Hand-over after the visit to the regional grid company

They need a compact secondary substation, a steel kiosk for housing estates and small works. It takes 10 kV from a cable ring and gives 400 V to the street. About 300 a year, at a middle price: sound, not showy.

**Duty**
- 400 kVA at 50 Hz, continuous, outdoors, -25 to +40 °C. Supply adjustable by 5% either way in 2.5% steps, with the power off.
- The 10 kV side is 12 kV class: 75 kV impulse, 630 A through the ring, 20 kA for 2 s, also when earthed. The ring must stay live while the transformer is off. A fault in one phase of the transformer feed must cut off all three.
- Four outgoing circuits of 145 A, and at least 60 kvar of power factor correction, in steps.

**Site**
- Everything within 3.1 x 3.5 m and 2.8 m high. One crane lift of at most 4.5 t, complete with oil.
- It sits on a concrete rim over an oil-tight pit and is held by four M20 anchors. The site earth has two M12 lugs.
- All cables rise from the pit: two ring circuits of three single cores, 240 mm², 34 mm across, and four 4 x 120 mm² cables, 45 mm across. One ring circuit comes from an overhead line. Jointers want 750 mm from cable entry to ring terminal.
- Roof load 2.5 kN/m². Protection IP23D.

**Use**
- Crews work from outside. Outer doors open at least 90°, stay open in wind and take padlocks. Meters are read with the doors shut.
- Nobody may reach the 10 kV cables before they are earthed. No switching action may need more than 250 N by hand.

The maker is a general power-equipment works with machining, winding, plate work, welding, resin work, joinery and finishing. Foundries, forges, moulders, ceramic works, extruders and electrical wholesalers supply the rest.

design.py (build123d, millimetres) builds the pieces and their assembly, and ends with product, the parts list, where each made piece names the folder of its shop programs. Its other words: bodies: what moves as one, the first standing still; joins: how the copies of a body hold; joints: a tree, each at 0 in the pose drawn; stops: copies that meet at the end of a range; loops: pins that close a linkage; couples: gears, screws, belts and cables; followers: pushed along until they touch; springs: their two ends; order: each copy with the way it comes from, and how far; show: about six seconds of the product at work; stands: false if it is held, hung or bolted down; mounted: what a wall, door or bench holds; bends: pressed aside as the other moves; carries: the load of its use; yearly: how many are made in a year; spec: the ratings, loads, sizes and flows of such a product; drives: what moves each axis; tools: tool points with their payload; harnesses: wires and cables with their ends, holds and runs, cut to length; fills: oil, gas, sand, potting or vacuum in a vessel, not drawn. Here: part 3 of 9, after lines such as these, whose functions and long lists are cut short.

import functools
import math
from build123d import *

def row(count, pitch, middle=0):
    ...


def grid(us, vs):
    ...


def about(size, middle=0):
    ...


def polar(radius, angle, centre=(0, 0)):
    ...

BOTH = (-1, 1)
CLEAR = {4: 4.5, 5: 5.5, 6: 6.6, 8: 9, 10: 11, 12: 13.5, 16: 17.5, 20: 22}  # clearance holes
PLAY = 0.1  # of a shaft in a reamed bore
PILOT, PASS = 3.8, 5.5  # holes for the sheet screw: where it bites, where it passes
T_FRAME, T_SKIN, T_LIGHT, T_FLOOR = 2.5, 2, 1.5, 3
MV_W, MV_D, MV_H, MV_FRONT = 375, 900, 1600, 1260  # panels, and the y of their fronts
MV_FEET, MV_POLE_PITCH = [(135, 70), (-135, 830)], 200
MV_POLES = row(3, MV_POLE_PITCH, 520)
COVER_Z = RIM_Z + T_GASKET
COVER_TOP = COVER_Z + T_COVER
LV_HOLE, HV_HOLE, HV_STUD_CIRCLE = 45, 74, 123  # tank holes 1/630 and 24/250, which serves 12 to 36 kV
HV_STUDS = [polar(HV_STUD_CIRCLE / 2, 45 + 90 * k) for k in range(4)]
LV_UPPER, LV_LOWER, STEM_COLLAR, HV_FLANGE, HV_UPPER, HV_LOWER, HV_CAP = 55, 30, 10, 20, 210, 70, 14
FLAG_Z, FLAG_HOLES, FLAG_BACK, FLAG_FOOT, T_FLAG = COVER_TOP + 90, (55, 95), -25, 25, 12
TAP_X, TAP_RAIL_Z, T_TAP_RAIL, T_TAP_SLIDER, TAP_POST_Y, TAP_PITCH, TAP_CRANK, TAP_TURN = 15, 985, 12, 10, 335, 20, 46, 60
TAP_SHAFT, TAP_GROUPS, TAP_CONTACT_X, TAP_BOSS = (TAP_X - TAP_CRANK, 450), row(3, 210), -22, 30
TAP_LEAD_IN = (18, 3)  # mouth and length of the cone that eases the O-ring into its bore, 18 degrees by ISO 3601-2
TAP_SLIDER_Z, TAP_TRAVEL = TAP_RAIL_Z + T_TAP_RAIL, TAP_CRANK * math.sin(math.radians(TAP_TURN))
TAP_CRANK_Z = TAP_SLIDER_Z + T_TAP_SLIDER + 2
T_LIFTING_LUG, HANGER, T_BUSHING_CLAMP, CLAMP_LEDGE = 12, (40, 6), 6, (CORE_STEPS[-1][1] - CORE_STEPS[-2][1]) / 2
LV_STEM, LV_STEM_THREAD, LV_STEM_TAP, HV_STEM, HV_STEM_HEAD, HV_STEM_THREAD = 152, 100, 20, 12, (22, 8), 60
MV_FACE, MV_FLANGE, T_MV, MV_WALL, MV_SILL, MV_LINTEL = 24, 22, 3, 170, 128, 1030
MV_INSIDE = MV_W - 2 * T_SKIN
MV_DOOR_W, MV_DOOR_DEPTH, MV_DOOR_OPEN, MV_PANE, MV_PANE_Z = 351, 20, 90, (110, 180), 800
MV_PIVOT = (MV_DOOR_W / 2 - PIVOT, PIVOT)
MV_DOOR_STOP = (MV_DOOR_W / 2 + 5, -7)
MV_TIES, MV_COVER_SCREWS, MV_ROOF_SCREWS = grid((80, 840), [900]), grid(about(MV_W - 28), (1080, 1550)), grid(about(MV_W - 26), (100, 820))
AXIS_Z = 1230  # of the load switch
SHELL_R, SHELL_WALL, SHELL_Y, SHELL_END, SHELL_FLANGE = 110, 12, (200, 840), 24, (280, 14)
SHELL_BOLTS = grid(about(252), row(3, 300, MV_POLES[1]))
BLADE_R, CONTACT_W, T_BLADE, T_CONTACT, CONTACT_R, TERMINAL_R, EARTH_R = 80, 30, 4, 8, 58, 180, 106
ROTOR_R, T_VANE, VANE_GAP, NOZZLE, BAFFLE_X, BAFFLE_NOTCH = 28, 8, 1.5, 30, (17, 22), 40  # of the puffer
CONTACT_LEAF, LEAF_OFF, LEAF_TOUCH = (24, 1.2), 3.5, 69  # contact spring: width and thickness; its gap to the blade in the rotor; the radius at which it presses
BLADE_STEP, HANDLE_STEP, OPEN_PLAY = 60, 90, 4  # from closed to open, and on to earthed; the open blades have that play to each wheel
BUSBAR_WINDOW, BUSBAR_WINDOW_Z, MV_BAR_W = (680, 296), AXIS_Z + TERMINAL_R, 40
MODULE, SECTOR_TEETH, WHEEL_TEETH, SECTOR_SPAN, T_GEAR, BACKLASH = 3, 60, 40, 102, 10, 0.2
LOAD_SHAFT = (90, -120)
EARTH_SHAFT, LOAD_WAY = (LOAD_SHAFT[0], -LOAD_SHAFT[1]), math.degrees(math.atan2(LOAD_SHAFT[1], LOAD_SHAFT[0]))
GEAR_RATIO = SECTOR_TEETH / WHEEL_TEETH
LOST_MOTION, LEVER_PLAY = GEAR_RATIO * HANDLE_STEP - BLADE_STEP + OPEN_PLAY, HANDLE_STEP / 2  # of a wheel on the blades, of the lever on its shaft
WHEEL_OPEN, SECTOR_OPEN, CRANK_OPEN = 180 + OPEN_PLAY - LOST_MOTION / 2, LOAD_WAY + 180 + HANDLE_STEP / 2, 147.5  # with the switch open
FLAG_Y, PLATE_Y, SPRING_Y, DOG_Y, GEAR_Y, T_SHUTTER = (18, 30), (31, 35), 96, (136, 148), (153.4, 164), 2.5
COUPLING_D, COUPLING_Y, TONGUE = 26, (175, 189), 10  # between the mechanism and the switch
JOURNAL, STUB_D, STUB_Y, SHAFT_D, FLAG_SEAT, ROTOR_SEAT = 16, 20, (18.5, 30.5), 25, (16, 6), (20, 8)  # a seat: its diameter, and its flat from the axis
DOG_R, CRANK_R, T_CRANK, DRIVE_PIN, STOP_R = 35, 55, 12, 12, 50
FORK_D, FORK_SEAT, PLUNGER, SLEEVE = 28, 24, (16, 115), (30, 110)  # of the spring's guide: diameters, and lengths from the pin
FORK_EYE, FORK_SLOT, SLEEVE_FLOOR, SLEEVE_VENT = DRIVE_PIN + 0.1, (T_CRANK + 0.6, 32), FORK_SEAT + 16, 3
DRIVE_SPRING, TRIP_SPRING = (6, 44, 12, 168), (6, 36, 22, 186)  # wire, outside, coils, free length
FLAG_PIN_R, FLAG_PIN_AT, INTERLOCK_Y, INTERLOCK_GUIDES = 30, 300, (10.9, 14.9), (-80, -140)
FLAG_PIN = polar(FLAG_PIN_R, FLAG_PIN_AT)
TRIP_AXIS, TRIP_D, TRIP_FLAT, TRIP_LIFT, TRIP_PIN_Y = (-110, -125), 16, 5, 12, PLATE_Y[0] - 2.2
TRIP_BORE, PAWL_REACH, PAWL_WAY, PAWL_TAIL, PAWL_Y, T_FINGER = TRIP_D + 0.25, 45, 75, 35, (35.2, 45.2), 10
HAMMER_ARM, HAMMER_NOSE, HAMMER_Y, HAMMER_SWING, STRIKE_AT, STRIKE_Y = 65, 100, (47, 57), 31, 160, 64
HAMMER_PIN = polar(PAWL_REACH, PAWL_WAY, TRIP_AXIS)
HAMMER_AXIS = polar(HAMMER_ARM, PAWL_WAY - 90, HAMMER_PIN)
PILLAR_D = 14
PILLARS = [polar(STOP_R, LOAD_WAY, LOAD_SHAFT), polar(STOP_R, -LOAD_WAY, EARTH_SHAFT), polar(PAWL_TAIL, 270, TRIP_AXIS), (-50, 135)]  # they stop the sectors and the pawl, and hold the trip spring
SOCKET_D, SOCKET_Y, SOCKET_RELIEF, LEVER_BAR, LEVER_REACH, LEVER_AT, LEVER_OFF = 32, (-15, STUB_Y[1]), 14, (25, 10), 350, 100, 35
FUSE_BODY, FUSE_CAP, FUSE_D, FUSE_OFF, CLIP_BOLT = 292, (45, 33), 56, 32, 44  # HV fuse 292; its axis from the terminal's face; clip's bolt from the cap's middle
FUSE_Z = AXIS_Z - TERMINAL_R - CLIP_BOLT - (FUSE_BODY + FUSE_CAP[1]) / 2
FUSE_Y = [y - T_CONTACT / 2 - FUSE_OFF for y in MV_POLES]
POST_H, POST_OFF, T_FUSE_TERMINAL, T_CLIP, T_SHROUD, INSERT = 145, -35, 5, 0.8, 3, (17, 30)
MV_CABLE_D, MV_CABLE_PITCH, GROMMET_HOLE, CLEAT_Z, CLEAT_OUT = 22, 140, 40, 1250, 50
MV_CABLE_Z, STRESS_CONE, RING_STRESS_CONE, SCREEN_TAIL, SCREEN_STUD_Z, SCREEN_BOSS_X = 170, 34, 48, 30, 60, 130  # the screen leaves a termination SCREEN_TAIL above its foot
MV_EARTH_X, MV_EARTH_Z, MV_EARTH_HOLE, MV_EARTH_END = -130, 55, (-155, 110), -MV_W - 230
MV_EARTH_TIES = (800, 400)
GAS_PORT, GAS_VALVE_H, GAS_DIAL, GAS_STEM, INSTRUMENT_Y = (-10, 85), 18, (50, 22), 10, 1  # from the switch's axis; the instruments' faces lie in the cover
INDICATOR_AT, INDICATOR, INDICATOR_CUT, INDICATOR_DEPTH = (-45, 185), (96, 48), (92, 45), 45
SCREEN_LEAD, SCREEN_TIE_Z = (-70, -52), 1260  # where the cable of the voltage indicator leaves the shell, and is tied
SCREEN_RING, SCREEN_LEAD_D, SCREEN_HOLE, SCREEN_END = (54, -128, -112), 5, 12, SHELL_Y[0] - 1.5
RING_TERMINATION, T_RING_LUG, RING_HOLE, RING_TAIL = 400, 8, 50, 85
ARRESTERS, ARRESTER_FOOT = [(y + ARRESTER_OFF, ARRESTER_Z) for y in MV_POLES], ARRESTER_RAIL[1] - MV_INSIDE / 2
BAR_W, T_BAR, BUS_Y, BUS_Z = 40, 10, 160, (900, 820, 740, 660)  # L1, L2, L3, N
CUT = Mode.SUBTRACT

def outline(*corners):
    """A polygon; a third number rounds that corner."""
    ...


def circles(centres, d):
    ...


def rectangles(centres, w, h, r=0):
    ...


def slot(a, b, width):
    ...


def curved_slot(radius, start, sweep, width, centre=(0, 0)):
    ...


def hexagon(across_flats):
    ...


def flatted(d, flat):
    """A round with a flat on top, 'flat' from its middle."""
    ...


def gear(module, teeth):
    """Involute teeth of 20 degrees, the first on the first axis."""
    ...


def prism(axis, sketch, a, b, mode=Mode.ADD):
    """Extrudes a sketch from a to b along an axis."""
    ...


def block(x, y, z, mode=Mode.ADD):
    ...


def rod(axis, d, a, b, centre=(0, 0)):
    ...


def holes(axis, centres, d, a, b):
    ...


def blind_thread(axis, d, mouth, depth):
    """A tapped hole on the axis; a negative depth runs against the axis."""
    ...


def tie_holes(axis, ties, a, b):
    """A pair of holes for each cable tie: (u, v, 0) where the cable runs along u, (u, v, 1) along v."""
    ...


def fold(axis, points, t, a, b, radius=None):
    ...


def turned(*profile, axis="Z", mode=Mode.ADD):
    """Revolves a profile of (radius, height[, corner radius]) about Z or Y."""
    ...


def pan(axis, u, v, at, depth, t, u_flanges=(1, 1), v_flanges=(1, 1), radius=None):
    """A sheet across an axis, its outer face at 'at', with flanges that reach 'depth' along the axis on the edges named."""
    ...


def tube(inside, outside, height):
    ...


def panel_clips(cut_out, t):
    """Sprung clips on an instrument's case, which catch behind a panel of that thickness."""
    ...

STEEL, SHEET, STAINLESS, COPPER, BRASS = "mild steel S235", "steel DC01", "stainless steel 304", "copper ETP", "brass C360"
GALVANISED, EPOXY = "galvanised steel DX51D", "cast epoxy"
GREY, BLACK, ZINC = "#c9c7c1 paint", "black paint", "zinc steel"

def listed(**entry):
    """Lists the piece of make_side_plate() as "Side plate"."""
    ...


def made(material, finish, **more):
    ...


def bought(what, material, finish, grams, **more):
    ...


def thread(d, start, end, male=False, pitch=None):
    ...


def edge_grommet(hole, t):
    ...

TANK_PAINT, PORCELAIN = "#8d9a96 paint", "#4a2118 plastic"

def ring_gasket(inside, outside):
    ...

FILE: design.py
@made("porcelain", PORCELAIN)
def make_lv_lower_porcelain():
    with BuildPart() as part:
        turned((10.5, -LV_LOWER), (35, -LV_LOWER, 8), (35, 0), (22.5, 0), (22.5, -14), (10.5, -14))
    return part.part


@made(COPPER, "copper", threads=[thread(20, (0, 0, LV_STEM_THREAD), (0, 0, LV_STEM), True)])
def make_lv_stem():
    with BuildPart() as part:
        turned((0, -STEM_COLLAR), (17, -STEM_COLLAR), (17, 0), (10, 0), (10, LV_STEM - 1.5), (8.5, LV_STEM), (0, LV_STEM))
        blind_thread("Z", 12, -STEM_COLLAR, LV_STEM_TAP)
    return part.part


@made("rubber NBR", "black rubber")
def make_lv_stem_gasket():
    return ring_gasket(20, 44)


@made(BRASS, "brass")
def make_lv_stem_cap():
    return tube(20.5, 48, 6)


@made(BRASS, "tin", threads=[thread(20, (0, 0, 0), (0, 0, 25))])
def make_lv_flag():
    blade = (FLAG_BACK, FLAG_BACK + T_FLAG)
    with BuildPart() as part:
        block((FLAG_BACK, 20), about(BAR_W), (0, FLAG_FOOT))
        block(blade, about(BAR_W), (0, FLAG_HOLES[1] + 20))
        holes("Z", [(0, 0)], 20, 0, FLAG_FOOT)
        holes("X", grid([0], FLAG_HOLES), CLEAR[12], *blade)  # bar end 40
    return part.part


@made("rubber NBR", "black rubber")
def make_hv_seat_gasket():
    return ring_gasket(HV_HOLE - 3.6, 108)  # centred by the spigot of the porcelain


@made("porcelain", PORCELAIN)
def make_hv_porcelain():  # bushing 12/250
    sheds = [p for z in (90, 150) for p in ((38, z, 4), (70, z - 4, 3), (70, z + 5, 3), (38, z + 26, 8))]
    with BuildPart() as part:
        turned((7, -HV_LOWER), (28, -HV_LOWER, 4), (35, -20), (35, 0), (54, 0), (54, HV_FLANGE, 2), (38, HV_FLANGE, 2), *sheds, (36, HV_UPPER, 6), (7, HV_UPPER))
    return part.part


@made("aluminium 5052-H32", "aluminium")
def make_bushing_clamp():  # half a ring
    with BuildPart() as part:
        rod("Z", 148, 0, T_BUSHING_CLAMP)
        Hole(41)
        block(about(150), (-75, 1), (0, T_BUSHING_CLAMP), CUT)
        holes("Z", HV_STUDS[:2], CLEAR[10], 0, T_BUSHING_CLAMP)
    return part.part


@bought("drawn-arc weld stud M10 x 42, steel 4.8", STEEL, ZINC, 22, threads=[thread(10, (0, 0, 5), (0, 0, 42), True)])
def make_bushing_stud():
    with BuildPart() as part:
        rod("Z", 10, 0, 42)
        rod("Z", 13, 0, 4)  # weld collar
    return part.part


@made("brass C260", "brass")
def make_hv_stem():
    """A headed rod; the winding's leads are joined to its head."""
    with BuildPart() as part:
        rod("Z", HV_STEM_HEAD[0], -HV_STEM_HEAD[1], 0)
        rod("Z", HV_STEM, 0, HV_LOWER + HV_UPPER + 62)
    return part.part


@made("rubber NBR", "black rubber")
def make_hv_stem_gasket():
    return ring_gasket(12, 44)


@made(BRASS, "brass")
def make_hv_stem_cap():
    with BuildPart() as part:
        turned((6.25, 0), (28, 0), (28, HV_CAP, 9), (6.25, HV_CAP))
    return part.part


TAP_CONTACTS = [(TAP_CONTACT_X, y) for middle in TAP_GROUPS for y in row(6, TAP_PITCH, middle)]
TAP_POSTS = grid([TAP_X], about(2 * TAP_POST_Y))
TAP_POST_NECK, TAP_POST_THREAD, BRIDGE_SCREWS, T_BRIDGE, T_TAP_CRANK, T_TAP_HANDLE, TAP_BORE = T_TAP_SLIDER + 0.2, 21, about(16), 0.8, 6, 8, 16


@made(STEEL, TANK_PAINT)
def make_tap_post():
    with BuildPart() as part:
        turned((0, 0), (6, 0), (6, TAP_POST_NECK), (11, TAP_POST_NECK), (11, COVER_Z - TAP_SLIDER_Z), (0, COVER_Z - TAP_SLIDER_Z))
        blind_thread("Z", 8, 0, TAP_POST_THREAD)
    return part.part


@made("G10 laminate", "#b9b26a plastic")
def make_tap_rail():
    with BuildPart() as part:
        block((TAP_CONTACT_X - 16, TAP_X + 15), about(2 * TAP_POST_Y + 40), (0, T_TAP_RAIL))
        holes("Z", TAP_CONTACTS, 6, 0, T_TAP_RAIL)
        holes("Z", TAP_POSTS, 8.5, 0, T_TAP_RAIL)
    return part.part


@made(BRASS, "silver")
def make_tap_contact():
    with BuildPart() as part:
        turned((0, -26), (2.5, -26), (2.5, -T_TAP_RAIL - 1), (3.02, -T_TAP_RAIL), (3.02, 0), (6, 0), (6, 4, 1.5), (0, 4))
    return part.part


@made("G10 laminate", "#b9b26a plastic")
def make_tap_slider():
    y, x, tail = TAP_SHAFT[1], TAP_X, -TAP_POST_Y - 60
    with BuildPart() as part:
        prism("Z", outline((x - 15, tail), (x + 15, tail), (x + 15, y + 18), (x - 40, y + 18), (x - 40, y - 18), (x - 15, y - 18, 5)), 0, T_TAP_SLIDER)
        for _, post in TAP_POSTS:
            prism("Z", slot((x, post - 2 * TAP_PITCH), (x, post + 2 * TAP_PITCH), 12.2), 0, T_TAP_SLIDER, CUT)
        prism("Z", slot((x - TAP_CRANK / 2 - 2, y), (x + 2, y), 8.2), 0, T_TAP_SLIDER, CUT)
        holes("Z", [(x, middle + v) for middle in TAP_GROUPS for v in BRIDGE_SCREWS], 4, 0, T_TAP_SLIDER)
    return part.part


@made("phosphor bronze", "silver", flexible=True)
def make_tap_bridge():
    """A leaf that presses on two neighbouring contacts."""
    with BuildPart() as part:
        fold("Y", [(TAP_X + 10, T_TAP_SLIDER), (-3, T_TAP_SLIDER), (TAP_CONTACT_X + 8, 3.96), (TAP_CONTACT_X - 8, 3.96)], -T_BRIDGE, *about(TAP_PITCH + 10), radius=2)
        holes("Z", grid([TAP_X], BRIDGE_SCREWS), CLEAR[4], 0, 20)
    return part.part


@made(STEEL, TANK_PAINT)
def make_tap_boss():
    """Bearing and dial of the tap changer's shaft, with a seat for the detent at each tap."""
    taps = [math.degrees(math.asin(k * TAP_TRAVEL / 2 / TAP_CRANK)) for k in range(-2, 3)]
    with BuildPart() as part:
        turned((0, 0), (20, 0), (20, TAP_BOSS - 8), (42, TAP_BOSS - 8), (42, TAP_BOSS, 1), (0, TAP_BOSS))
        turned((0, 0), (TAP_LEAD_IN[0] / 2, 0), (TAP_BORE / 2, TAP_LEAD_IN[1]), (TAP_BORE / 2, TAP_BOSS), (0, TAP_BOSS), mode=CUT)
        holes("Z", [polar(32, a) for a in taps], 4, TAP_BOSS - 8, TAP_BOSS)
    return part.part


TAP_SHAFT_H = COVER_TOP + TAP_BOSS + 0.2 - TAP_CRANK_Z
TAP_SEAL_Z, TAP_GROOVE, TAP_FLAT, TAP_THREAD_Z = TAP_SHAFT_H - 15, (12.6, 2.8), 6, TAP_SHAFT_H + T_TAP_HANDLE - 2


@made(STAINLESS, "stainless steel")
def make_tap_shaft():
    r, collar, tip, (low, high) = (TAP_BORE - PLAY) / 2, COVER_Z - TAP_CRANK_Z - 0.1, TAP_SHAFT_H + 22, about(TAP_GROOVE[1], TAP_SEAL_Z)
    with BuildPart() as part:
        turned((0, 0), (r, 0), (r, T_TAP_CRANK), (11, T_TAP_CRANK), (11, collar), (r, collar), (r, TAP_THREAD_Z), (5, TAP_THREAD_Z), (5, tip - 1), (4, tip), (0, tip))
        turned((TAP_GROOVE[0] / 2, low), (r, low), (r, high), (TAP_GROOVE[0] / 2, high), mode=CUT)
        block(about(20), (TAP_FLAT, 10), (TAP_SHAFT_H, tip), CUT)
    return part.part


@listed(bought="ORING 12.5x2")
def make_tap_shaft_seal():
    with BuildPart() as part:
        Torus(7.25, 1)
    return part.part


@made(STAINLESS, "stainless steel")
def make_tap_crank():
    with BuildPart() as part:
        prism("Z", slot((0, 0), (TAP_CRANK, 0), 30), 0, T_TAP_CRANK)
        holes("Z", [(0, 0)], TAP_BORE, 0, T_TAP_CRANK)
        holes("Z", [(TAP_CRANK, 0)], 8, 0, T_TAP_CRANK)
    return part.part


@listed(bought="ISO2338 8x28")
def make_crank_pin():
    with BuildPart() as part:
        rod("Z", 8, 0, 28)
    return part.part


@made(STEEL, "red paint")
def make_tap_handle():
    with BuildPart() as part:
        prism("Z", outline((-70, -10, 8), (0, -20, 20), (52, -8, 6), (52, 8, 6), (0, 20, 20), (-70, 10, 8)), 0, T_TAP_HANDLE)
        prism("Z", flatted(TAP_BORE + PLAY, TAP_FLAT + PLAY), 0, T_TAP_HANDLE, CUT)
        holes("Z", [(32, 0)], 8, 0, T_TAP_HANDLE)
    return part.part


@bought("sprung ball detent M8 x 16, 30 N", "stainless steel", "stainless steel", 4, threads=[thread(8, (0, 0, 0), (0, 0, 16), True)])
def make_tap_detent():
    with BuildPart() as part:
        turned((0, -0.2), (1, -0.2), (2, 0), (4, 0), (4, 16), (0, 16))
    return part.part


# ================================================================ MV panels
PANEL_PAINT, RESIN, SHAFT_STEEL = "#d3d4d2 paint", "#9c2a1c plastic", "structural steel S355"


@made(SHEET, PANEL_PAINT)
def make_mv_left_side():
    x = -MV_W / 2
    with BuildPart() as part:
        pan("X", (MV_FACE, MV_D - T_SKIN), (0, MV_H - T_SKIN), x, MV_FLANGE, T_SKIN, v_flanges=(0, 1))
        prism("X", rectangles([(MV_POLES[1], BUSBAR_WINDOW_Z)], *BUSBAR_WINDOW, 30), x, x + T_SKIN, CUT)
        holes("X", MV_TIES, CLEAR[8], x, x + T_SKIN)
        prism("Y", rectangles([(x + MV_FLANGE, AXIS_Z + LOAD_SHAFT[1] + 45)], 14, 40), MV_FACE, MV_FACE + T_SKIN, CUT)  # the load shaft's sector passes it
        tie_holes("X", [(MV_EARTH_HOLE[1], z, 1) for z in (*MV_EARTH_TIES, SCREEN_TIE_Z)], x, x + T_SKIN)
        holes("Y", MV_COVER_SCREWS[:2], 5, MV_FACE, MV_FACE + T_SKIN)
        holes("Z", MV_ROOF_SCREWS[:2], PILOT, MV_H - 2 * T_SKIN, MV_H)
    return part.part


@made(SHEET, PANEL_PAINT)
def make_mv_right_side():
    with BuildPart() as part:
        add(make_mv_left_side())
        mirror(about=Plane.YZ, mode=Mode.REPLACE)
    return part.part


@made(SHEET, PANEL_PAINT)
def make_mv_bottom_plate():
    with BuildPart() as part:
        pan("Z", about(MV_INSIDE), (MV_FACE + 5, MV_D - 7), 0, 25, T_SKIN, v_flanges=(0, 0))
        holes("Z", MV_FEET, CLEAR[6], 0, T_SKIN)
        holes("Z", grid([0], MV_POLES), RING_HOLE, 0, T_SKIN)
    return part.part


@made(SHEET, PANEL_PAINT)
def make_mv_kick_plate():
    with BuildPart() as part:
        fold("X", [(MV_FACE, 0), (MV_FACE, MV_SILL), (-15, MV_SILL)], T_MV, *about(MV_W - 1))
        holes("Z", [MV_PIVOT, MV_DOOR_STOP], 6, MV_SILL - T_MV, MV_SILL)
        holes("Y", [(MV_EARTH_X, MV_EARTH_Z)], CLEAR[8], MV_FACE - T_MV, MV_FACE)
    return part.part


@made(COPPER, "tin")
def make_mv_earth_bar():
    with BuildPart() as part:
        block((MV_EARTH_END - 20, MV_W + MV_EARTH_X + 20), (-5, 0), about(30))
        holes("Y", grid([MV_EARTH_END, *row(3, MV_W, MV_EARTH_X)], [0]), 8, -5, 0)
    return part.part


EARTH_ROD, EARTH_ROD_END = polar(EARTH_R, 270 - 2 * BLADE_STEP), MV_POLES[2] + 10


@made(SHEET, PANEL_PAINT)
def make_mechanism_wall():
    y, low = (MV_WALL, MV_WALL + T_MV), (MV_LINTEL, MV_LINTEL + T_MV)
    with BuildPart() as part:
        fold("X", [(y[1], MV_H - 7), (y[1], MV_LINTEL), (0, MV_LINTEL)], T_MV, *about(MV_INSIDE))
        prism("Z", rectangles(grid(about(MV_W), [MV_FACE + 2]), 2 * MV_FLANGE + 2, 6), *low, CUT)
        block(about(20.4), (0, INTERLOCK_Y[1] + 1), low, CUT)
        holes("Z", [MV_PIVOT], 6, *low)
        holes("Z", [MV_EARTH_HOLE], 24, *low)
        for (x, z), d in (((0, 0), COUPLING_D), (LOAD_SHAFT, JOURNAL), (EARTH_SHAFT, JOURNAL), (HAMMER_AXIS, JOURNAL), (EARTH_ROD, CLEAR[8]),
                          (TRIP_AXIS, TRIP_D + 2), (GAS_PORT, GAS_STEM + 1), (SCREEN_LEAD, SCREEN_HOLE), *grid(PILLARS, [PILLAR_D + 0.2])):
            holes("Y", [(x, AXIS_Z + z)], d, *y)
    return part.part


SHELF_Z = AXIS_Z - SHELL_FLANGE[1]


@made(STAINLESS, "stainless steel")
def make_switch_shelf():
    x, z = MV_INSIDE / 2, (SHELF_Z - T_MV, SHELF_Z)
    with BuildPart() as part:
        fold("Y", [(-x, SHELF_Z - 28), (-x, SHELF_Z), (x, SHELF_Z), (x, SHELF_Z - 28)], T_MV, MV_WALL + T_MV, MV_D - 7, radius=4)
        prism("Z", rectangles([(0, MV_POLES[1])], 2 * SHELL_R + 2, SHELL_Y[1] - SHELL_Y[0] + 4), *z, CUT)
        holes("Z", SHELL_BOLTS, 6, *z)
    return part.part


@made(SHEET, PANEL_PAINT)
def make_ring_panel_back():
    with BuildPart() as part:
        block(about(MV_W - 4), (MV_D - T_SKIN, MV_D), (0, MV_H - 4))
    return part.part


@made(SHEET, PANEL_PAINT)
def make_fuse_panel_back():
    with BuildPart() as part:
        add(make_ring_panel_back())
        holes("Y", grid(row(3, MV_CABLE_PITCH), [MV_CABLE_Z]), GROMMET_HOLE, MV_D - T_SKIN, MV_D)
        holes("Y", [(TRIP_AXIS[0], AXIS_Z + TRIP_AXIS[1])], TRIP_BORE, MV_D - T_SKIN, MV_D)
    return part.part


@made(SHEET, PANEL_PAINT)
def make_mv_roof():
    """Slits leave a flap at the rear that an arc's pressure bends open, away from the operator."""
    with BuildPart() as part:
        block(about(MV_W - 1), (0, MV_D), (-T_SKIN, 0))
        holes("Z", MV_ROOF_SCREWS, PASS, -T_SKIN, 0)
        prism("Z", rectangles(grid(about(260), [640]), 2, 400), -T_SKIN, 0, CUT)
        prism("Z", rectangles([(0, 839)], 250, 2), -T_SKIN, 0, CUT)
    return part.part


@made(SHEET, PANEL_PAINT)
def make_busbar_end_cover():
    with BuildPart() as part:
        prism("X", rectangles([(MV_POLES[1], BUSBAR_WINDOW_Z)], BUSBAR_WINDOW[0] + 40, BUSBAR_WINDOW[1] + 50, 5), *about(T_SKIN))
    return part.part


def mechanism_cover(shafts):
    with BuildPart() as part:
        pan("Y", about(MV_W - 10), (MV_LINTEL + T_MV + 1, MV_H - 3), 0, MV_FACE, T_SKIN, v_flanges=(0, 0))
        holes("Y", MV_COVER_SCREWS, CLEAR[5], 0, T_SKIN)
        holes("Y", [(x, AXIS_Z + z) for x, z in shafts], SOCKET_D + 1, 0, T_SKIN)  # they guide the operating lever
        holes("Y", [polar(30, 90 - k * BLADE_STEP, (0, AXIS_Z)) for k in range(3)], 11, 0, T_SKIN)  # the flag shows in one of them
        holes("Y", [(GAS_PORT[0], AXIS_Z + GAS_PORT[1])], GAS_DIAL[0] + 2, 0, T_SKIN)
        prism("Y", rectangles([(INDICATOR_AT[0], AXIS_Z + INDICATOR_AT[1])], INDICATOR[0] + 2, INDICATOR[1] + 2, 2), 0, T_SKIN, CUT)
    return part.part


@made(SHEET, PANEL_PAINT)
def make_mechanism_cover():
    return mechanism_cover([LOAD_SHAFT, EARTH_SHAFT])


@made(SHEET, PANEL_PAINT)
def make_fuse_mechanism_cover():
    return mechanism_cover([LOAD_SHAFT, EARTH_SHAFT, HAMMER_AXIS])


@made(SHEET, PANEL_PAINT)
def make_cable_door():
    z = (MV_SILL + 0.3, MV_LINTEL - 0.7)
    with BuildPart() as part:
        pan("Y", about(MV_DOOR_W), z, 0, MV_DOOR_DEPTH, T_SKIN)
        block((-MV_DOOR_W / 2, T_SKIN - MV_DOOR_W / 2), (MV_DOOR_DEPTH, MV_FACE), (z[0] + 20, z[1] - 20))  # the free edge shuts on the side
        prism("Y", rectangles([(0, MV_PANE_Z)], MV_PANE[0] - 30, MV_PANE[1] - 30, 10), 0, T_SKIN, CUT)
        holes("Z", [MV_PIVOT], 6.3, *z)
        holes("Y", [(40 - MV_DOOR_W / 2, MV_PANE_Z)], CLEAR[6], 0, T_SKIN)
        block(about(22), (INTERLOCK_Y[0] - 1, INTERLOCK_Y[1] + 0.4), (z[1] - T_SKIN, z[1]), CUT)
    return part.part


@made("PC", "clear")
def make_cable_door_pane():
    with BuildPart() as part:
        prism("Y", rectangles([(0, 0)], *MV_PANE, 6), 0, 4)
    return part.part


@bought("mushroom pull knob 25, M6", "bakelite", "black plastic", 10, threads=[thread(6, (0, 0, 0), (0, 0, 10))])
def make_cable_door_knob():
    with BuildPart() as part:
        turned((3, 0), (7, 0), (7, 10), (12.5, 14), (12.5, 20, 4), (0, 20), (0, 10), (3, 10))
    return part.part


def tongue(angle, start, end):
    """A flat contact on a radius of the switch, its inner end tapered."""
    h = CONTACT_W / 2
    return outline((start, 6 - h), (start + 8, -h), (end, -h, 6), (end, h, 6), (start + 8, h), (start, h - 6)).moved(Rot(Z=angle))


@made(COPPER, "silver")
def make_busbar_contact():
    with BuildPart() as part:
        prism("Y", tongue(90, CONTACT_R, TERMINAL_R + 15), *about(T_CONTACT))
        holes("Y", [(0, TERMINAL_R)], CLEAR[10], *about(T_CONTACT))  # bar end 30
    return part.part


@made(COPPER, "silver")
def make_cable_contact():
    """With a horn that the blades meet when they are turned to earth."""
    with BuildPart() as part:
        prism("Y", tongue(270, CONTACT_R, TERMINAL_R + 15), *about(T_CONTACT))
        prism("Y", tongue(270 + BLADE_STEP, CONTACT_R, 95), *about(T_CONTACT))
        prism("Y", curved_slot(90, 270, BLADE_STEP, 13), *about(T_CONTACT))
        holes("Y", [(0, -TERMINAL_R)], CLEAR[10], *about(T_CONTACT))  # bar end 30
    return part.part


@made(COPPER, "silver")
def make_earth_contact():
    """It ends in the shell's wall under 5 of resin, so that no bare earthed metal faces the busbars."""
    with BuildPart() as part:
        prism("Y", tongue(270 - 2 * BLADE_STEP, CONTACT_R, EARTH_R + 11), *about(T_CONTACT))
        holes("Y", [EARTH_ROD], 12.1, *about(T_CONTACT))
    return part.part


@made(COPPER, "copper")
def make_earthing_rod():
    with BuildPart() as part:
        rod("Y", 12, MV_WALL + T_MV, EARTH_ROD_END)
        blind_thread("Y", 8, MV_WALL + T_MV, 16)
    return part.part


def shell(up, contacts):
    """Half of the gas vessel, with a ribbed cone round each terminal, and a baffle for the rotor's vane to pump against."""
    (front, back), (width, thick) = SHELL_Y, SHELL_FLANGE
    room = (front + SHELL_END, back - SHELL_END)
    with BuildPart() as cone:
        turned((0, 90), (40, 90), (36, 122, 3), (52, 124, 2), (52, 130, 2), (32, 136, 3), (26, 155, 4), (0, 155))
    with BuildPart() as part:
        rod("Y", 2 * SHELL_R, front, back)
        block(about(width), SHELL_Y, (0, -up * SHELL_R), CUT)
        prism("Z", rectangles([(0, MV_POLES[1])], width, back - front + 20, 15), 0, up * thick)
        add([facing((0, y, 0), "+Z" if up > 0 else "-Z") * cone.part for y in MV_POLES])
        if up > 0:  # a rib covers the earth contacts and their rod
            prism("Y", rectangles([(EARTH_R, 0)], 32, CONTACT_W + 10, 10).moved(Rot(Z=270 - 2 * BLADE_STEP)), front, back)
            holes("Y", [EARTH_ROD], 12, front, EARTH_ROD_END)
            holes("Y", [GAS_PORT], 12, front, room[0])  # filling valve
        holes("Y", [(0, 0)], 2 * (SHELL_R - SHELL_WALL), *room)
        block([-up * x for x in BAFFLE_X], room, (0, up * (SHELL_R - SHELL_WALL)))
        holes("Y", [(0, 0)], 2 * (ROTOR_R + VANE_GAP), *room)
        for y in MV_POLES:
            holes("Y", [(0, 0)], 2 * BAFFLE_NOTCH, *about(NOZZLE, y))
        holes("Y", [(0, 0)], 20.2, front - 10, back - 10)
        holes("Y", [(0, 0)], 35, front + 4, front + 11)
        add([Pos(0, y) * contact for y, contact in grid(MV_POLES, contacts)], mode=CUT)
        holes("Z", SHELL_BOLTS, CLEAR[6], 0, up * thick)
    return part.part


@made(EPOXY, RESIN)
def make_upper_shell():
    return shell(1, [make_busbar_contact(), make_earth_contact()])


@bought("three capacitive gauze screens 12 kV with a common lead, for casting in", "brass", "brass", 145)
def make_voltage_screens():
    """A ring round each cable terminal; their lead runs forward in the shell's wall."""
    (d, low, high), spine, y = SCREEN_RING, polar(SHELL_R - SHELL_WALL / 2, 255), SHELL_Y[0] + SHELL_END / 2
    with BuildPart() as part:
        prism("Z", circles(grid([0], MV_POLES), d), low, high)
        holes("Z", grid([0], MV_POLES), d - 2, low, high)
        rod("Y", SCREEN_LEAD_D - 1, y, MV_POLES[2] + 5, spine)
        prism("Z", rectangles(grid([spine[0]], MV_POLES), 3, 3), low + 2, spine[1])
        prism("Y", slot(spine, SCREEN_LEAD, SCREEN_LEAD_D + 1), *about(SCREEN_LEAD_D, y))
        rod("Y", SCREEN_LEAD_D, SCREEN_END, y, SCREEN_LEAD)
    return part.part


@made(EPOXY, RESIN)
def make_lower_shell():
    half, screens = shell(-1, [make_cable_contact()]), make_voltage_screens()
    with BuildPart() as part:
        add(half)
        add(screens, mode=CUT)
    return part.part


@bought("self-closing SF6 filling valve DN6, M10", "brass", "brass", 60, threads=[thread(GAS_STEM, (0, 0, GAS_VALVE_H), (0, 0, 6))])
def make_gas_valve():
    with BuildPart() as part:
        turned((0, -SHELL_END), (6, -SHELL_END), (6, 0), (10, 0), (10, GAS_VALVE_H, 2), (0, GAS_VALVE_H))
        holes("Z", [(0, 0)], GAS_STEM, 6, GAS_VALVE_H)
        Hole(2)
    return part.part


GAS_DIAL_TOP = SHELL_Y[0] - GAS_VALVE_H - INSTRUMENT_Y


@bought("SF6 density gauge 50, 0 to 1 bar, long rear stem M10", "stainless steel", "stainless steel", 220, threads=[thread(GAS_STEM, (0, 0, -10), (0, 0, 0), True)])
def make_gas_gauge():
    """Screwed into the filling valve, it holds that open."""
    (d, depth), top = GAS_DIAL, GAS_DIAL_TOP
    with BuildPart() as part:
        turned((2, -10), (GAS_STEM / 2, -10), (GAS_STEM / 2, top - depth), (d / 2, top - depth, 2), (d / 2, top, 1), (d / 2 - 3, top), (d / 2 - 3, top - 2), (0, top - 2), (0, top - depth), (2, top - depth))
        for angle in row(11, 27, 90):
            prism("Z", rectangles([(d / 2 - 7, 0)], 5, 0.8).moved(Rot(Z=angle)), top - 2.4, top, CUT)
        prism("Z", outline((-4, -1.5), (15, 0), (-4, 1.5)).moved(Rot(Z=117)), top - 2, top - 1)
    return part.part


@bought("capacitive voltage presence indicator 96 x 48, 12 kV, three phases with test sockets", "PC V0", "black plastic", 120)
def make_voltage_indicator():
    (w, h), front, t = INDICATOR_CUT, PLATE_Y[0] - INSTRUMENT_Y, PLATE_Y[1] - PLATE_Y[0]
    with BuildPart() as part:
        prism("Z", rectangles([(0, 0)], *INDICATOR, 2), 0, front)
        block(about(w - 1), about(h - 1), (-INDICATOR_DEPTH, 0))
        prism("Z", circles(grid(row(3, 26), [9]), 10), front, front + 1)
        holes("Z", grid(row(3, 26), [-10]), 4, front - 15, front)
        panel_clips(w, t)
    return part.part


@bought("EPDM wiring grommet, hole 12, bore 7, sheet 3", "rubber EPDM", "black rubber", 1)
def make_indicator_grommet():
    return edge_grommet(SCREEN_HOLE, T_MV)


@bought("gas-tight lip seal 20 x 35 x 7", "rubber EPDM", "black rubber", 9)
def make_switch_seal():
    return tube(20, 35, 7)


@made("copper CuCr1Zr", "silver")
def make_switch_blade():
    with BuildPart() as part:
        prism("Y", rectangles([(0, 0)], CONTACT_W, 2 * BLADE_R, 10), *about(T_BLADE))
    return part.part


BLADE_Y = [y + s * (T_CONTACT + T_BLADE - 0.06) / 2 for y in MV_POLES for s in BOTH]  # each pair pinches its contact
CONTACT_SPRINGS = [Pos(0, y) * Rot(Z=turn) * Pos(0, T_BLADE / 2) for y, turn in zip(BLADE_Y, (180, 0) * 3)]
ROTOR_Y, STUB_END = (SHELL_Y[0] + SHELL_END + 0.3, SHELL_Y[1] - SHELL_END - 0.3), 255


@made("stainless spring steel 301", "stainless steel")
def make_contact_spring():
    """A bow behind a blade, its middle cast into the rotor; each end presses the blade on its contact with about 100 N."""
    (w, t), knee = CONTACT_LEAF, ROTOR_R + 2
    with BuildPart() as part:
        fold("X", [(0, -LEAF_TOUCH), (LEAF_OFF, -knee), (LEAF_OFF, knee), (0, LEAF_TOUCH)], -t, *about(w), radius=5 * t)
    return part.part


@made(STAINLESS, "stainless steel")
def make_switch_shaft():
    with BuildPart() as part:
        rod("Y", 20, COUPLING_Y[0], ROTOR_Y[0])
        prism("Y", rectangles(grid([0], about(2 * TONGUE)), 20, TONGUE), *COUPLING_Y, CUT)
        prism("Y", flatted(*ROTOR_SEAT), ROTOR_Y[0], STUB_END)
    return part.part


@made(SHAFT_STEEL, "blackened steel")
def make_mechanism_shaft():
    """Both wheels run free on its collar, whose slotted end takes the tongue of the switch."""
    d, flat = FLAG_SEAT
    with BuildPart() as part:
        rod("Y", JOURNAL - PLAY, FLAG_Y[0], PLATE_Y[1] + 0.2)
        rod("Y", STUB_D, PLATE_Y[1] + 0.2, DOG_Y[1])
        rod("Y", COUPLING_D - PLAY, DOG_Y[1], COUPLING_Y[1])
        block(about(d), FLAG_Y, (flat - PLAY / 2, d), CUT)
        block(about(COUPLING_D), (COUPLING_Y[0] - 0.5, COUPLING_Y[1]), about(TONGUE + PLAY), CUT)
        holes("Z", [(0, sum(COUPLING_Y) / 2)], 6, 0, COUPLING_D)
    return part.part


@made(EPOXY, RESIN)
def make_switch_rotor():
    """A rotary puffer: as it turns, two vanes drive the gas through the gaps round the blades, and along the arcs."""
    vane, spring = SHELL_R - SHELL_WALL - VANE_GAP, make_contact_spring()
    with BuildPart() as part:
        prism("Y", rectangles([(0, 0)], T_VANE, 2 * vane, 2), ROTOR_Y[0] + VANE_GAP, ROTOR_Y[1] - VANE_GAP)
        prism("Z", rectangles(grid([0], MV_POLES), T_VANE, NOZZLE), -vane, vane, CUT)
        rod("Y", 2 * ROTOR_R, *ROTOR_Y)
        rod("Y", 20, ROTOR_Y[1], ROTOR_Y[1] + 13)
        prism("Y", flatted(*ROTOR_SEAT), ROTOR_Y[0], STUB_END, CUT)
        prism("Z", rectangles(grid([0], BLADE_Y), CONTACT_W, T_BLADE), -vane, vane, CUT)
        add([place * spring for place in CONTACT_SPRINGS], mode=CUT)
    return part.part

@made(STEEL, PANEL_PAINT)
def make_drive_pillar():
    """It passes the mechanism wall and is welded behind it, clear of the gears."""
    with BuildPart() as part:
        rod("Y", PILLAR_D, PLATE_Y[1], MV_WALL + 10)
        blind_thread("Y", 8, PLATE_Y[1], 16)
    return part.part


@made(STEEL, "#b59a45 paint")
def make_drive_plate():
    """Front bearing of all shafts; the ends of its curved slots stop the blades and the trip hammer."""
    with BuildPart() as part:
        prism("Y", outline((-135, -178, 8), (140, -178, 8), (140, 225, 8), (-135, 225, 8)), *PLATE_Y)
        prism("Y", rectangles([INDICATOR_AT], *INDICATOR_CUT), *PLATE_Y, CUT)
        holes("Y", [GAS_PORT], GAS_STEM + 1, *PLATE_Y)
        holes("Y", PILLARS, CLEAR[8], *PLATE_Y)
        holes("Y", [(0, 0)], JOURNAL, *PLATE_Y)
        holes("Y", [LOAD_SHAFT, EARTH_SHAFT, HAMMER_AXIS], STUB_D, *PLATE_Y)
        holes("Y", [TRIP_AXIS], TRIP_BORE, *PLATE_Y)
        prism("Y", curved_slot(FLAG_PIN_R, FLAG_PIN_AT - 2 * BLADE_STEP, 2 * BLADE_STEP, 8.2), *PLATE_Y, CUT)
        prism("Y", curved_slot(HAMMER_ARM, PAWL_WAY + 90 - HAMMER_SWING, HAMMER_SWING + 2, DRIVE_PIN + 0.3, HAMMER_AXIS), *PLATE_Y, CUT)
    return part.part


def drive_arm(reach, bore, pin_hole):
    with BuildPart() as part:
        rod("Y", 46, *about(T_CRANK))
        prism("Y", slot((0, 0), (reach, 0), 26), *about(T_CRANK))
        holes("Y", [(0, 0)], bore + 0.2, *about(T_CRANK))
        holes("Y", [(reach, 0)], pin_hole, *about(T_CRANK))
    return part.part


@made(SHAFT_STEEL, "blackened steel")
def make_drive_dog():
    """Welded to the mechanism shaft on its front side only; its pin passes the slots of both wheels."""
    return drive_arm(DOG_R, STUB_D, DRIVE_PIN)


@made(SHAFT_STEEL, "blackened steel")
def make_toggle_crank():
    """Squeezes the drive spring for half of the stroke; past dead centre the spring throws it on to its stop."""
    return drive_arm(CRANK_R, SHAFT_D, DRIVE_PIN)


WHEEL_PHASE = (LOAD_WAY - WHEEL_OPEN - GEAR_RATIO * HANDLE_STEP / 2 + 180 / WHEEL_TEETH) % (360 / WHEEL_TEETH)  # from the slot's middle to a tooth


@made("steel C45", "blackened steel")
def make_switch_wheel():
    """Its slot leaves the blades at rest until the crank has passed dead centre."""
    with BuildPart() as part:
        prism("Y", gear(MODULE, WHEEL_TEETH), *about(T_GEAR))
        holes("Y", [(0, 0)], COUPLING_D, *about(T_GEAR))
        prism("Y", curved_slot(DOG_R, -WHEEL_PHASE - LOST_MOTION / 2, LOST_MOTION, DRIVE_PIN + 1), *about(T_GEAR), CUT)
    return part.part


@made(SHAFT_STEEL, "blackened steel")
def make_sector_gear():
    """The ends of its slot meet a pillar."""
    reach = MODULE * SECTOR_TEETH
    with BuildPart() as part:
        prism("Y", gear(MODULE, SECTOR_TEETH), *about(T_GEAR))
        prism("Y", outline((0, 0), *[polar(reach, a) for a in about(SECTOR_SPAN)]), *about(T_GEAR), Mode.INTERSECT)
        rod("Y", 2 * STOP_R + PILLAR_D + 2 * T_GEAR, *about(T_GEAR))
        holes("Y", [(0, 0)], SHAFT_D + 0.2, *about(T_GEAR))
        prism("Y", curved_slot(STOP_R, 180 - HANDLE_STEP / 2, HANDLE_STEP, PILLAR_D + 0.4), *about(T_GEAR), CUT)
    return part.part


@listed(bought="ISO4026 M6x10")
def make_set_screw():
    with BuildPart() as part:
        rod("Z", 6, -10, 0)
        prism("Z", hexagon(3), -3.9, 0, CUT)
    return part.part


@made(SHAFT_STEEL, "blackened steel")
def make_operating_shaft():
    with BuildPart() as part:
        rod("Y", STUB_D - PLAY, STUB_Y[0], PLATE_Y[1] + 0.3)
        rod("Y", SHAFT_D, PLATE_Y[1] + 0.3, MV_WALL - 0.3)
        rod("Y", JOURNAL - PLAY, MV_WALL - 0.3, MV_WALL + 6)
        prism("Y", rectangles(grid([0], about(2 * TONGUE)), STUB_D, TONGUE), *STUB_Y, CUT)  # a tongue for the removable lever
    return part.part


def spring_fork(*guide):
    """A fork for a crank's pin, which lies at the origin; behind it the spring's seat and a guide."""
    r, seat = FORK_D / 2, DRIVE_SPRING[1] / 2
    turned((0, -r), (r - 1, -r), (r, 1 - r), (r, FORK_SEAT - 4), (seat, FORK_SEAT - 4), (seat, FORK_SEAT), (SLEEVE[0] / 2, FORK_SEAT), *guide)
    block(about(FORK_D), about(FORK_SLOT[0]), (-r, FORK_SLOT[1] - r), CUT)
    holes("Y", [(0, 0)], FORK_EYE, *about(FORK_D))


@made("steel C45", "blackened steel")
def make_toggle_plunger():
    (d, length), spigot = PLUNGER, FORK_SEAT + 15
    with BuildPart() as part:
        spring_fork((SLEEVE[0] / 2, spigot), ((d - PLAY) / 2, spigot), ((d - PLAY) / 2, length - 1), (d / 2 - 1, length), (0, length))
    return part.part


@made("steel C45", "blackened steel")
def make_toggle_sleeve():
    d, length = SLEEVE
    with BuildPart() as part:
        spring_fork((d / 2, length - 2), (d / 2 - 2, length), (0, length))
        holes("Z", [(0, 0)], PLUNGER[0], SLEEVE_FLOOR, length)
        holes("Z", [(0, 0)], PLUNGER[0] - 0.3, SLEEVE_FLOOR - 2, SLEEVE_FLOOR)  # the reamer's run-out
        holes("X", [(0, SLEEVE_FLOOR + SLEEVE_VENT)], SLEEVE_VENT, 0, d)
    return part.part


LOAD_PIN, EARTH_PIN = polar(CRANK_R, CRANK_OPEN - HANDLE_STEP, LOAD_SHAFT), polar(CRANK_R, -CRANK_OPEN, EARTH_SHAFT)  # with the switch closed


@made("spring steel", ZINC)
def make_drive_spring():
    """One spring between both cranks: 700 N at rest, 1100 N at dead centre, 18 J a stroke."""
    wire, outside = DRIVE_SPRING[:2]
    return tube(outside - 2 * wire, outside, math.dist(LOAD_PIN, EARTH_PIN) - 2 * FORK_SEAT)


def dowel(length):
    with BuildPart() as part:
        rod("Z", DRIVE_PIN, 0, length)
    return part.part


@listed(bought="ISO2338 12x32")
def make_drive_pin():
    return dowel(32)


@listed(bought="ISO2338 12x70")
def make_hammer_pin():
    return dowel(70)


@bought("fitted screw ISO7379 8 x 10, M6", "steel", "blackened steel", 11, threads=[thread(6, (0, 0, -10), (0, 0, -19.5), True)])
def make_shoulder_screw():
    with BuildPart() as part:
        turned((0, -19.5), (3, -19.5), (3, -10), (4, -10), (4, 0), (6.5, 0), (6.5, 5.5), (0, 5.5))
        prism("Z", hexagon(4), 2.5, 5.5, CUT)
    return part.part


INTERLOCK_HEAD_Y = INTERLOCK_Y[0] - 0.2


@made(STEEL, "#b59a45 paint")
def make_interlock_guide():
    with BuildPart() as part:
        block(about(20), (INTERLOCK_Y[1] + 0.1, PLATE_Y[0]), (INTERLOCK_GUIDES[1] - 10, INTERLOCK_GUIDES[0] + 10))
        holes("Y", grid([0], INTERLOCK_GUIDES), 6, INTERLOCK_HEAD_Y, PLATE_Y[0])
        holes("Y", grid([0], INTERLOCK_GUIDES), 8.1, INTERLOCK_HEAD_Y, INTERLOCK_HEAD_Y + 10)
    return part.part


@made(STEEL, "red paint")
def make_position_flag():
    with BuildPart() as part:
        rod("Y", 32, *FLAG_Y)
        prism("Y", slot((0, 0), (0, 30), 16), *FLAG_Y)
        prism("Y", slot((0, 0), FLAG_PIN, 20), *FLAG_Y)
        prism("Y", flatted(*FLAG_SEAT), *FLAG_Y, CUT)
        holes("Y", [FLAG_PIN], 8, *FLAG_Y)
        holes("X", [(sum(FLAG_Y) / 2, 0)], 6, -16, 0)
    return part.part


@made(STEEL, "red paint")
def make_interlock_shutter():
    """Turns with the blades. It covers the earthing shaft while the switch is closed, and the load shaft while it is earthed."""
    reach, y = math.hypot(*LOAD_SHAFT), (FLAG_Y[0] - T_SHUTTER, FLAG_Y[0])
    with BuildPart() as part:
        rod("Y", 26, *y)
        prism("Y", slot((0, 0), polar(reach, BLADE_STEP), 18), *y)
        prism("Y", slot(EARTH_SHAFT, polar(reach, LOAD_WAY + 2 * BLADE_STEP), SOCKET_D), *y)
    return part.part


INTERLOCK_LIFT = (round(-FLAG_PIN_R - FLAG_PIN[1], 1), round(-FLAG_PIN[1], 1))


@made(STEEL, ZINC)
def make_interlock_bar():
    """Hangs by its window on the flag's pin, and bolts the cable door until the pin lifts it, in the last third of the way to earth."""
    x, z = FLAG_PIN
    w, h = x + FLAG_PIN_R + 12, FLAG_PIN_R + 10
    middle = ((x - FLAG_PIN_R) / 2, z + 4 - h / 2)
    with BuildPart() as part:
        block(about(20), INTERLOCK_Y, (MV_LINTEL - AXIS_Z - 20, z))
        prism("Y", rectangles([middle], w + 16, h + 16, 10), *INTERLOCK_Y)
        prism("Y", rectangles([middle], w, h, 2), *INTERLOCK_Y, CUT)
        for guide in INTERLOCK_GUIDES:
            prism("Y", slot(*[(0, guide - lift) for lift in INTERLOCK_LIFT], 8.3), *INTERLOCK_Y, CUT)
    return part.part


@bought("grooved pin ISO8742 8 x 40, grooved along its middle third", "steel", ZINC, 16)
def make_flag_pin():
    with BuildPart() as part:
        rod("Z", 8, 0, 40)
    return part.part


@made(STEEL, "red paint")
def make_lever_socket():
    """Its waisted bore lets the shaft run ahead of the hand, which can't slow the blades."""
    with BuildPart() as bore:
        for angle in about(LEVER_PLAY):
            prism("Y", rectangles([(0, 0)], SOCKET_D, TONGUE + PLAY).moved(Rot(Z=angle)), *SOCKET_Y)
        prism("Y", circles([(0, 0)], STUB_D), *SOCKET_Y, Mode.INTERSECT)
    with BuildPart() as part:
        rod("Y", SOCKET_D, *SOCKET_Y)
        add(bore.part, mode=CUT)
        turned((0, SOCKET_Y[0]), (STUB_D / 2, SOCKET_Y[0]), (STUB_D / 2, SOCKET_RELIEF), (0, SOCKET_RELIEF + 0.3 * STUB_D), axis="Y", mode=CUT)
    return part.part


@made(STEEL, "red paint")
def make_lever_arm():
    w, t = LEVER_BAR
    with BuildPart() as part:
        rod("Y", SOCKET_D + 15, -t, 0)
        prism("Y", slot((0, 0), (LEVER_REACH - w / 2, 0), w), -t, 0)
    return part.part


STRIKE_PIN = polar(CRANK_R, STRIKE_AT, LOAD_SHAFT)
NOSE_WAY = math.degrees(math.atan2(STRIKE_PIN[1] - HAMMER_AXIS[1], STRIKE_PIN[0] - HAMMER_AXIS[0]))


@made(SHAFT_STEEL, "blackened steel")
def make_trip_hammer():
    """Set free by a fuse, its nose throws the load shaft past dead centre, to open. The lever winds it back under the pawl."""
    face, pin = DRIVE_PIN / 2 + 0.5, polar(HAMMER_ARM, PAWL_WAY + 90 - NOSE_WAY)
    with BuildPart() as part:
        rod("Y", 50, *HAMMER_Y)
        prism("Y", outline((0, face), (HAMMER_NOSE, face, 2), (HAMMER_NOSE, face + 12, 6), (0, face + 26, 12)), *HAMMER_Y)
        prism("Y", slot((0, 0), pin, 28), *HAMMER_Y)
        holes("Y", [(0, 0)], SHAFT_D + 0.2, *HAMMER_Y)
        holes("Y", [pin], DRIVE_PIN, *HAMMER_Y)
    return part.part


TRIP_HOOKS = [(d + TRIP_SPRING[0]) / 2 for d in (DRIVE_PIN, PILLAR_D)]  # from each end of the spring to the middle of what its hook lies round


@made("spring steel", ZINC)
def make_trip_spring():
    (wire, outside), length = TRIP_SPRING[:2], math.dist(HAMMER_PIN, PILLARS[3]) + sum(TRIP_HOOKS)
    with BuildPart() as part:
        add(tube(outside - 2 * wire, outside, length))
        holes("Y", [(0, TRIP_HOOKS[0])], DRIVE_PIN, *about(outside))
        holes("Y", [(0, length - TRIP_HOOKS[1])], PILLAR_D, *about(outside))
    return part.part


@made("steel C45", "blackened steel")
def make_trip_pawl():
    """The fingers' weight keeps its hook over the hammer's pin; the slot round a pillar stops it both ways. The origin lies on the trip shaft."""
    side, catch = -DRIVE_PIN / 2 - 1, PAWL_REACH + DRIVE_PIN / 2
    hook = outline((side - 9, 0), (5, 0), (side, PAWL_REACH - 15), (side, catch, 1), (2, catch), (2, catch + 2), (side - 3, catch + 16), (side - 14, catch + 16, 6), (side - 14, PAWL_REACH - 15))
    with BuildPart() as part:
        rod("Y", 34, *PAWL_Y)
        prism("Y", hook.moved(Rot(Z=PAWL_WAY - 90)), *PAWL_Y)
        block(about(24), PAWL_Y, (-PAWL_TAIL, 0))
        for width, mode in ((PILLAR_D + 20, Mode.ADD), (PILLAR_D + 0.4, CUT)):
            prism("Y", curved_slot(PAWL_TAIL, 270 - TRIP_LIFT, TRIP_LIFT, width), *PAWL_Y, mode)
        prism("Y", flatted(TRIP_BORE, TRIP_FLAT + PLAY), *PAWL_Y, CUT)
        holes("X", [(sum(PAWL_Y) / 2, 0)], 6, 0, 17)
    return part.part


@made("pultruded GRP", "#b9b26a plastic")
def make_trip_shaft():
    with BuildPart() as part:
        rod("Y", TRIP_D, TRIP_PIN_Y - 10, MV_D + 5)
        for y in ((0, PAWL_Y[1]), *[about(T_FINGER + PLAY, y) for y in FUSE_Y]):
            block(about(TRIP_D), y, (TRIP_FLAT, TRIP_D), CUT)
        holes("Z", [(0, TRIP_PIN_Y)], 4, *about(TRIP_D))
    return part.part


@listed(bought="ISO2338 4x24")
def make_trip_shaft_pin():
    with BuildPart() as part:
        rod("Z", 4, 0, 24)
    return part.part


@made("GPO-3 laminate", "#a8322a plastic")
def make_trip_finger():
    """Lies over a fuse's cap, where the striker lifts it; its fork sits on a flat of the trip shaft."""
    tip, z = TRIP_AXIS[0], FUSE_Z + FUSE_BODY / 2 + FUSE_CAP[1] + 2 + 8 - AXIS_Z - TRIP_AXIS[1]
    with BuildPart() as part:
        rod("Y", 36, *about(T_FINGER))
        prism("Y", slot((0, 0), (tip + 60, z), 16), *about(T_FINGER))
        prism("Y", slot((tip + 60, z), (tip - 4, z), 16), *about(T_FINGER))
        prism("Y", rectangles([(7, (TRIP_FLAT - TRIP_D / 2) / 2)], 32, TRIP_FLAT + TRIP_D / 2 + 0.06, 2.5), *about(T_FINGER), CUT)
    return part.part


@made(COPPER, "tin")
def make_mv_busbar():
    with BuildPart() as part:
        prism("Y", slot((-MV_W, 0), (MV_W, 0), MV_BAR_W), 0, T_CONTACT)
        holes("Y", grid(row(3, MV_W), [0]), CLEAR[10], 0, T_CONTACT)
    return part.part


@bought("HV fuse 292, 12 kV 40 A 50 kA, with striker 120 N", "porcelain", "#6b3a26 plastic", 1700)
def make_hv_fuse():
    with BuildPart() as part:
        rod("Z", FUSE_CAP[0], *about(FUSE_BODY + 2 * FUSE_CAP[1]))
        rod("Z", FUSE_D, *about(FUSE_BODY))
    return part.part


@made("beryllium copper", "silver", flexible=True)
def make_fuse_clip():
    """HV clips 292: jaws curved round a cap of 45, with flared lips. The origin lies at the bolt, on the terminal's face."""
    t, lean = T_CLIP, math.radians(25)
    waist = (FUSE_CAP[0] / 2 + t - 0.04) / math.cos(lean)
    jaw = [(waist - FUSE_OFF * math.tan(lean), 0), (waist, -FUSE_OFF), (waist - 15 * math.tan(lean), -FUSE_OFF - 15), (waist, -FUSE_OFF - 26)]
    radii = [2, FUSE_CAP[0] / 2, 2]  # root, jaw, lip
    with BuildPart() as part:
        fold("Z", [(-x, y) for x, y in jaw[::-1]] + jaw, -t, *about(30, -CLIP_BOLT), radii[::-1] + radii)
        block(about(17), (-t, 0), (-CLIP_BOLT, 0))
        rod("Y", 26, -t, 0)
        holes("Y", [(0, 0)], CLEAR[10], -t, 0)
    return part.part


@made("PC V0", "clear")
def make_wall_shroud():
    """Insulates the mechanism wall's lower edge wherever it is nearer than 120 to the front fuse's cap."""
    back, low, half, top = MV_WALL + T_MV + T_SHROUD, MV_LINTEL - T_SHROUD, 117, MV_LINTEL + 85
    with BuildPart() as part:
        fold("X", [(back, top), (back, low), (back - 56, low)], T_SHROUD, -half, half, 2 * T_MV)
        for s in BOTH:
            prism("Y", outline((s * half, top - 70), (s * half, top), (s * (half - 60), top)), back - T_SHROUD, back, CUT)
    return part.part


POST_HEAD = ARRESTER_FOOT + POST_H


@listed(bought="ROD M10x25")
def make_insulator_stud():
    with BuildPart() as part:
        rod("Z", 10, -25, 0)
    return part.part


@made(EPOXY, RESIN)
def make_post_insulator():
    ribs = [p for z in row(4, 25, POST_H / 2) for p in ((22, z - 6, 2), (38, z - 3, 2), (38, z + 3, 2), (22, z + 6, 2))]
    with BuildPart() as part:
        turned((0, 0), (28, 0), *ribs, (24, POST_H), (0, POST_H))
        for z in (0, POST_H - INSERT[1]):
            prism("Z", hexagon(INSERT[0]), z, z + INSERT[1], CUT)
    return part.part


@made(BRASS, "brass")
def make_insulator_insert():
    with BuildPart() as part:
        prism("Z", hexagon(INSERT[0]), -INSERT[1], 0)
        blind_thread("Z", 10, 0, -20)
    return part.part
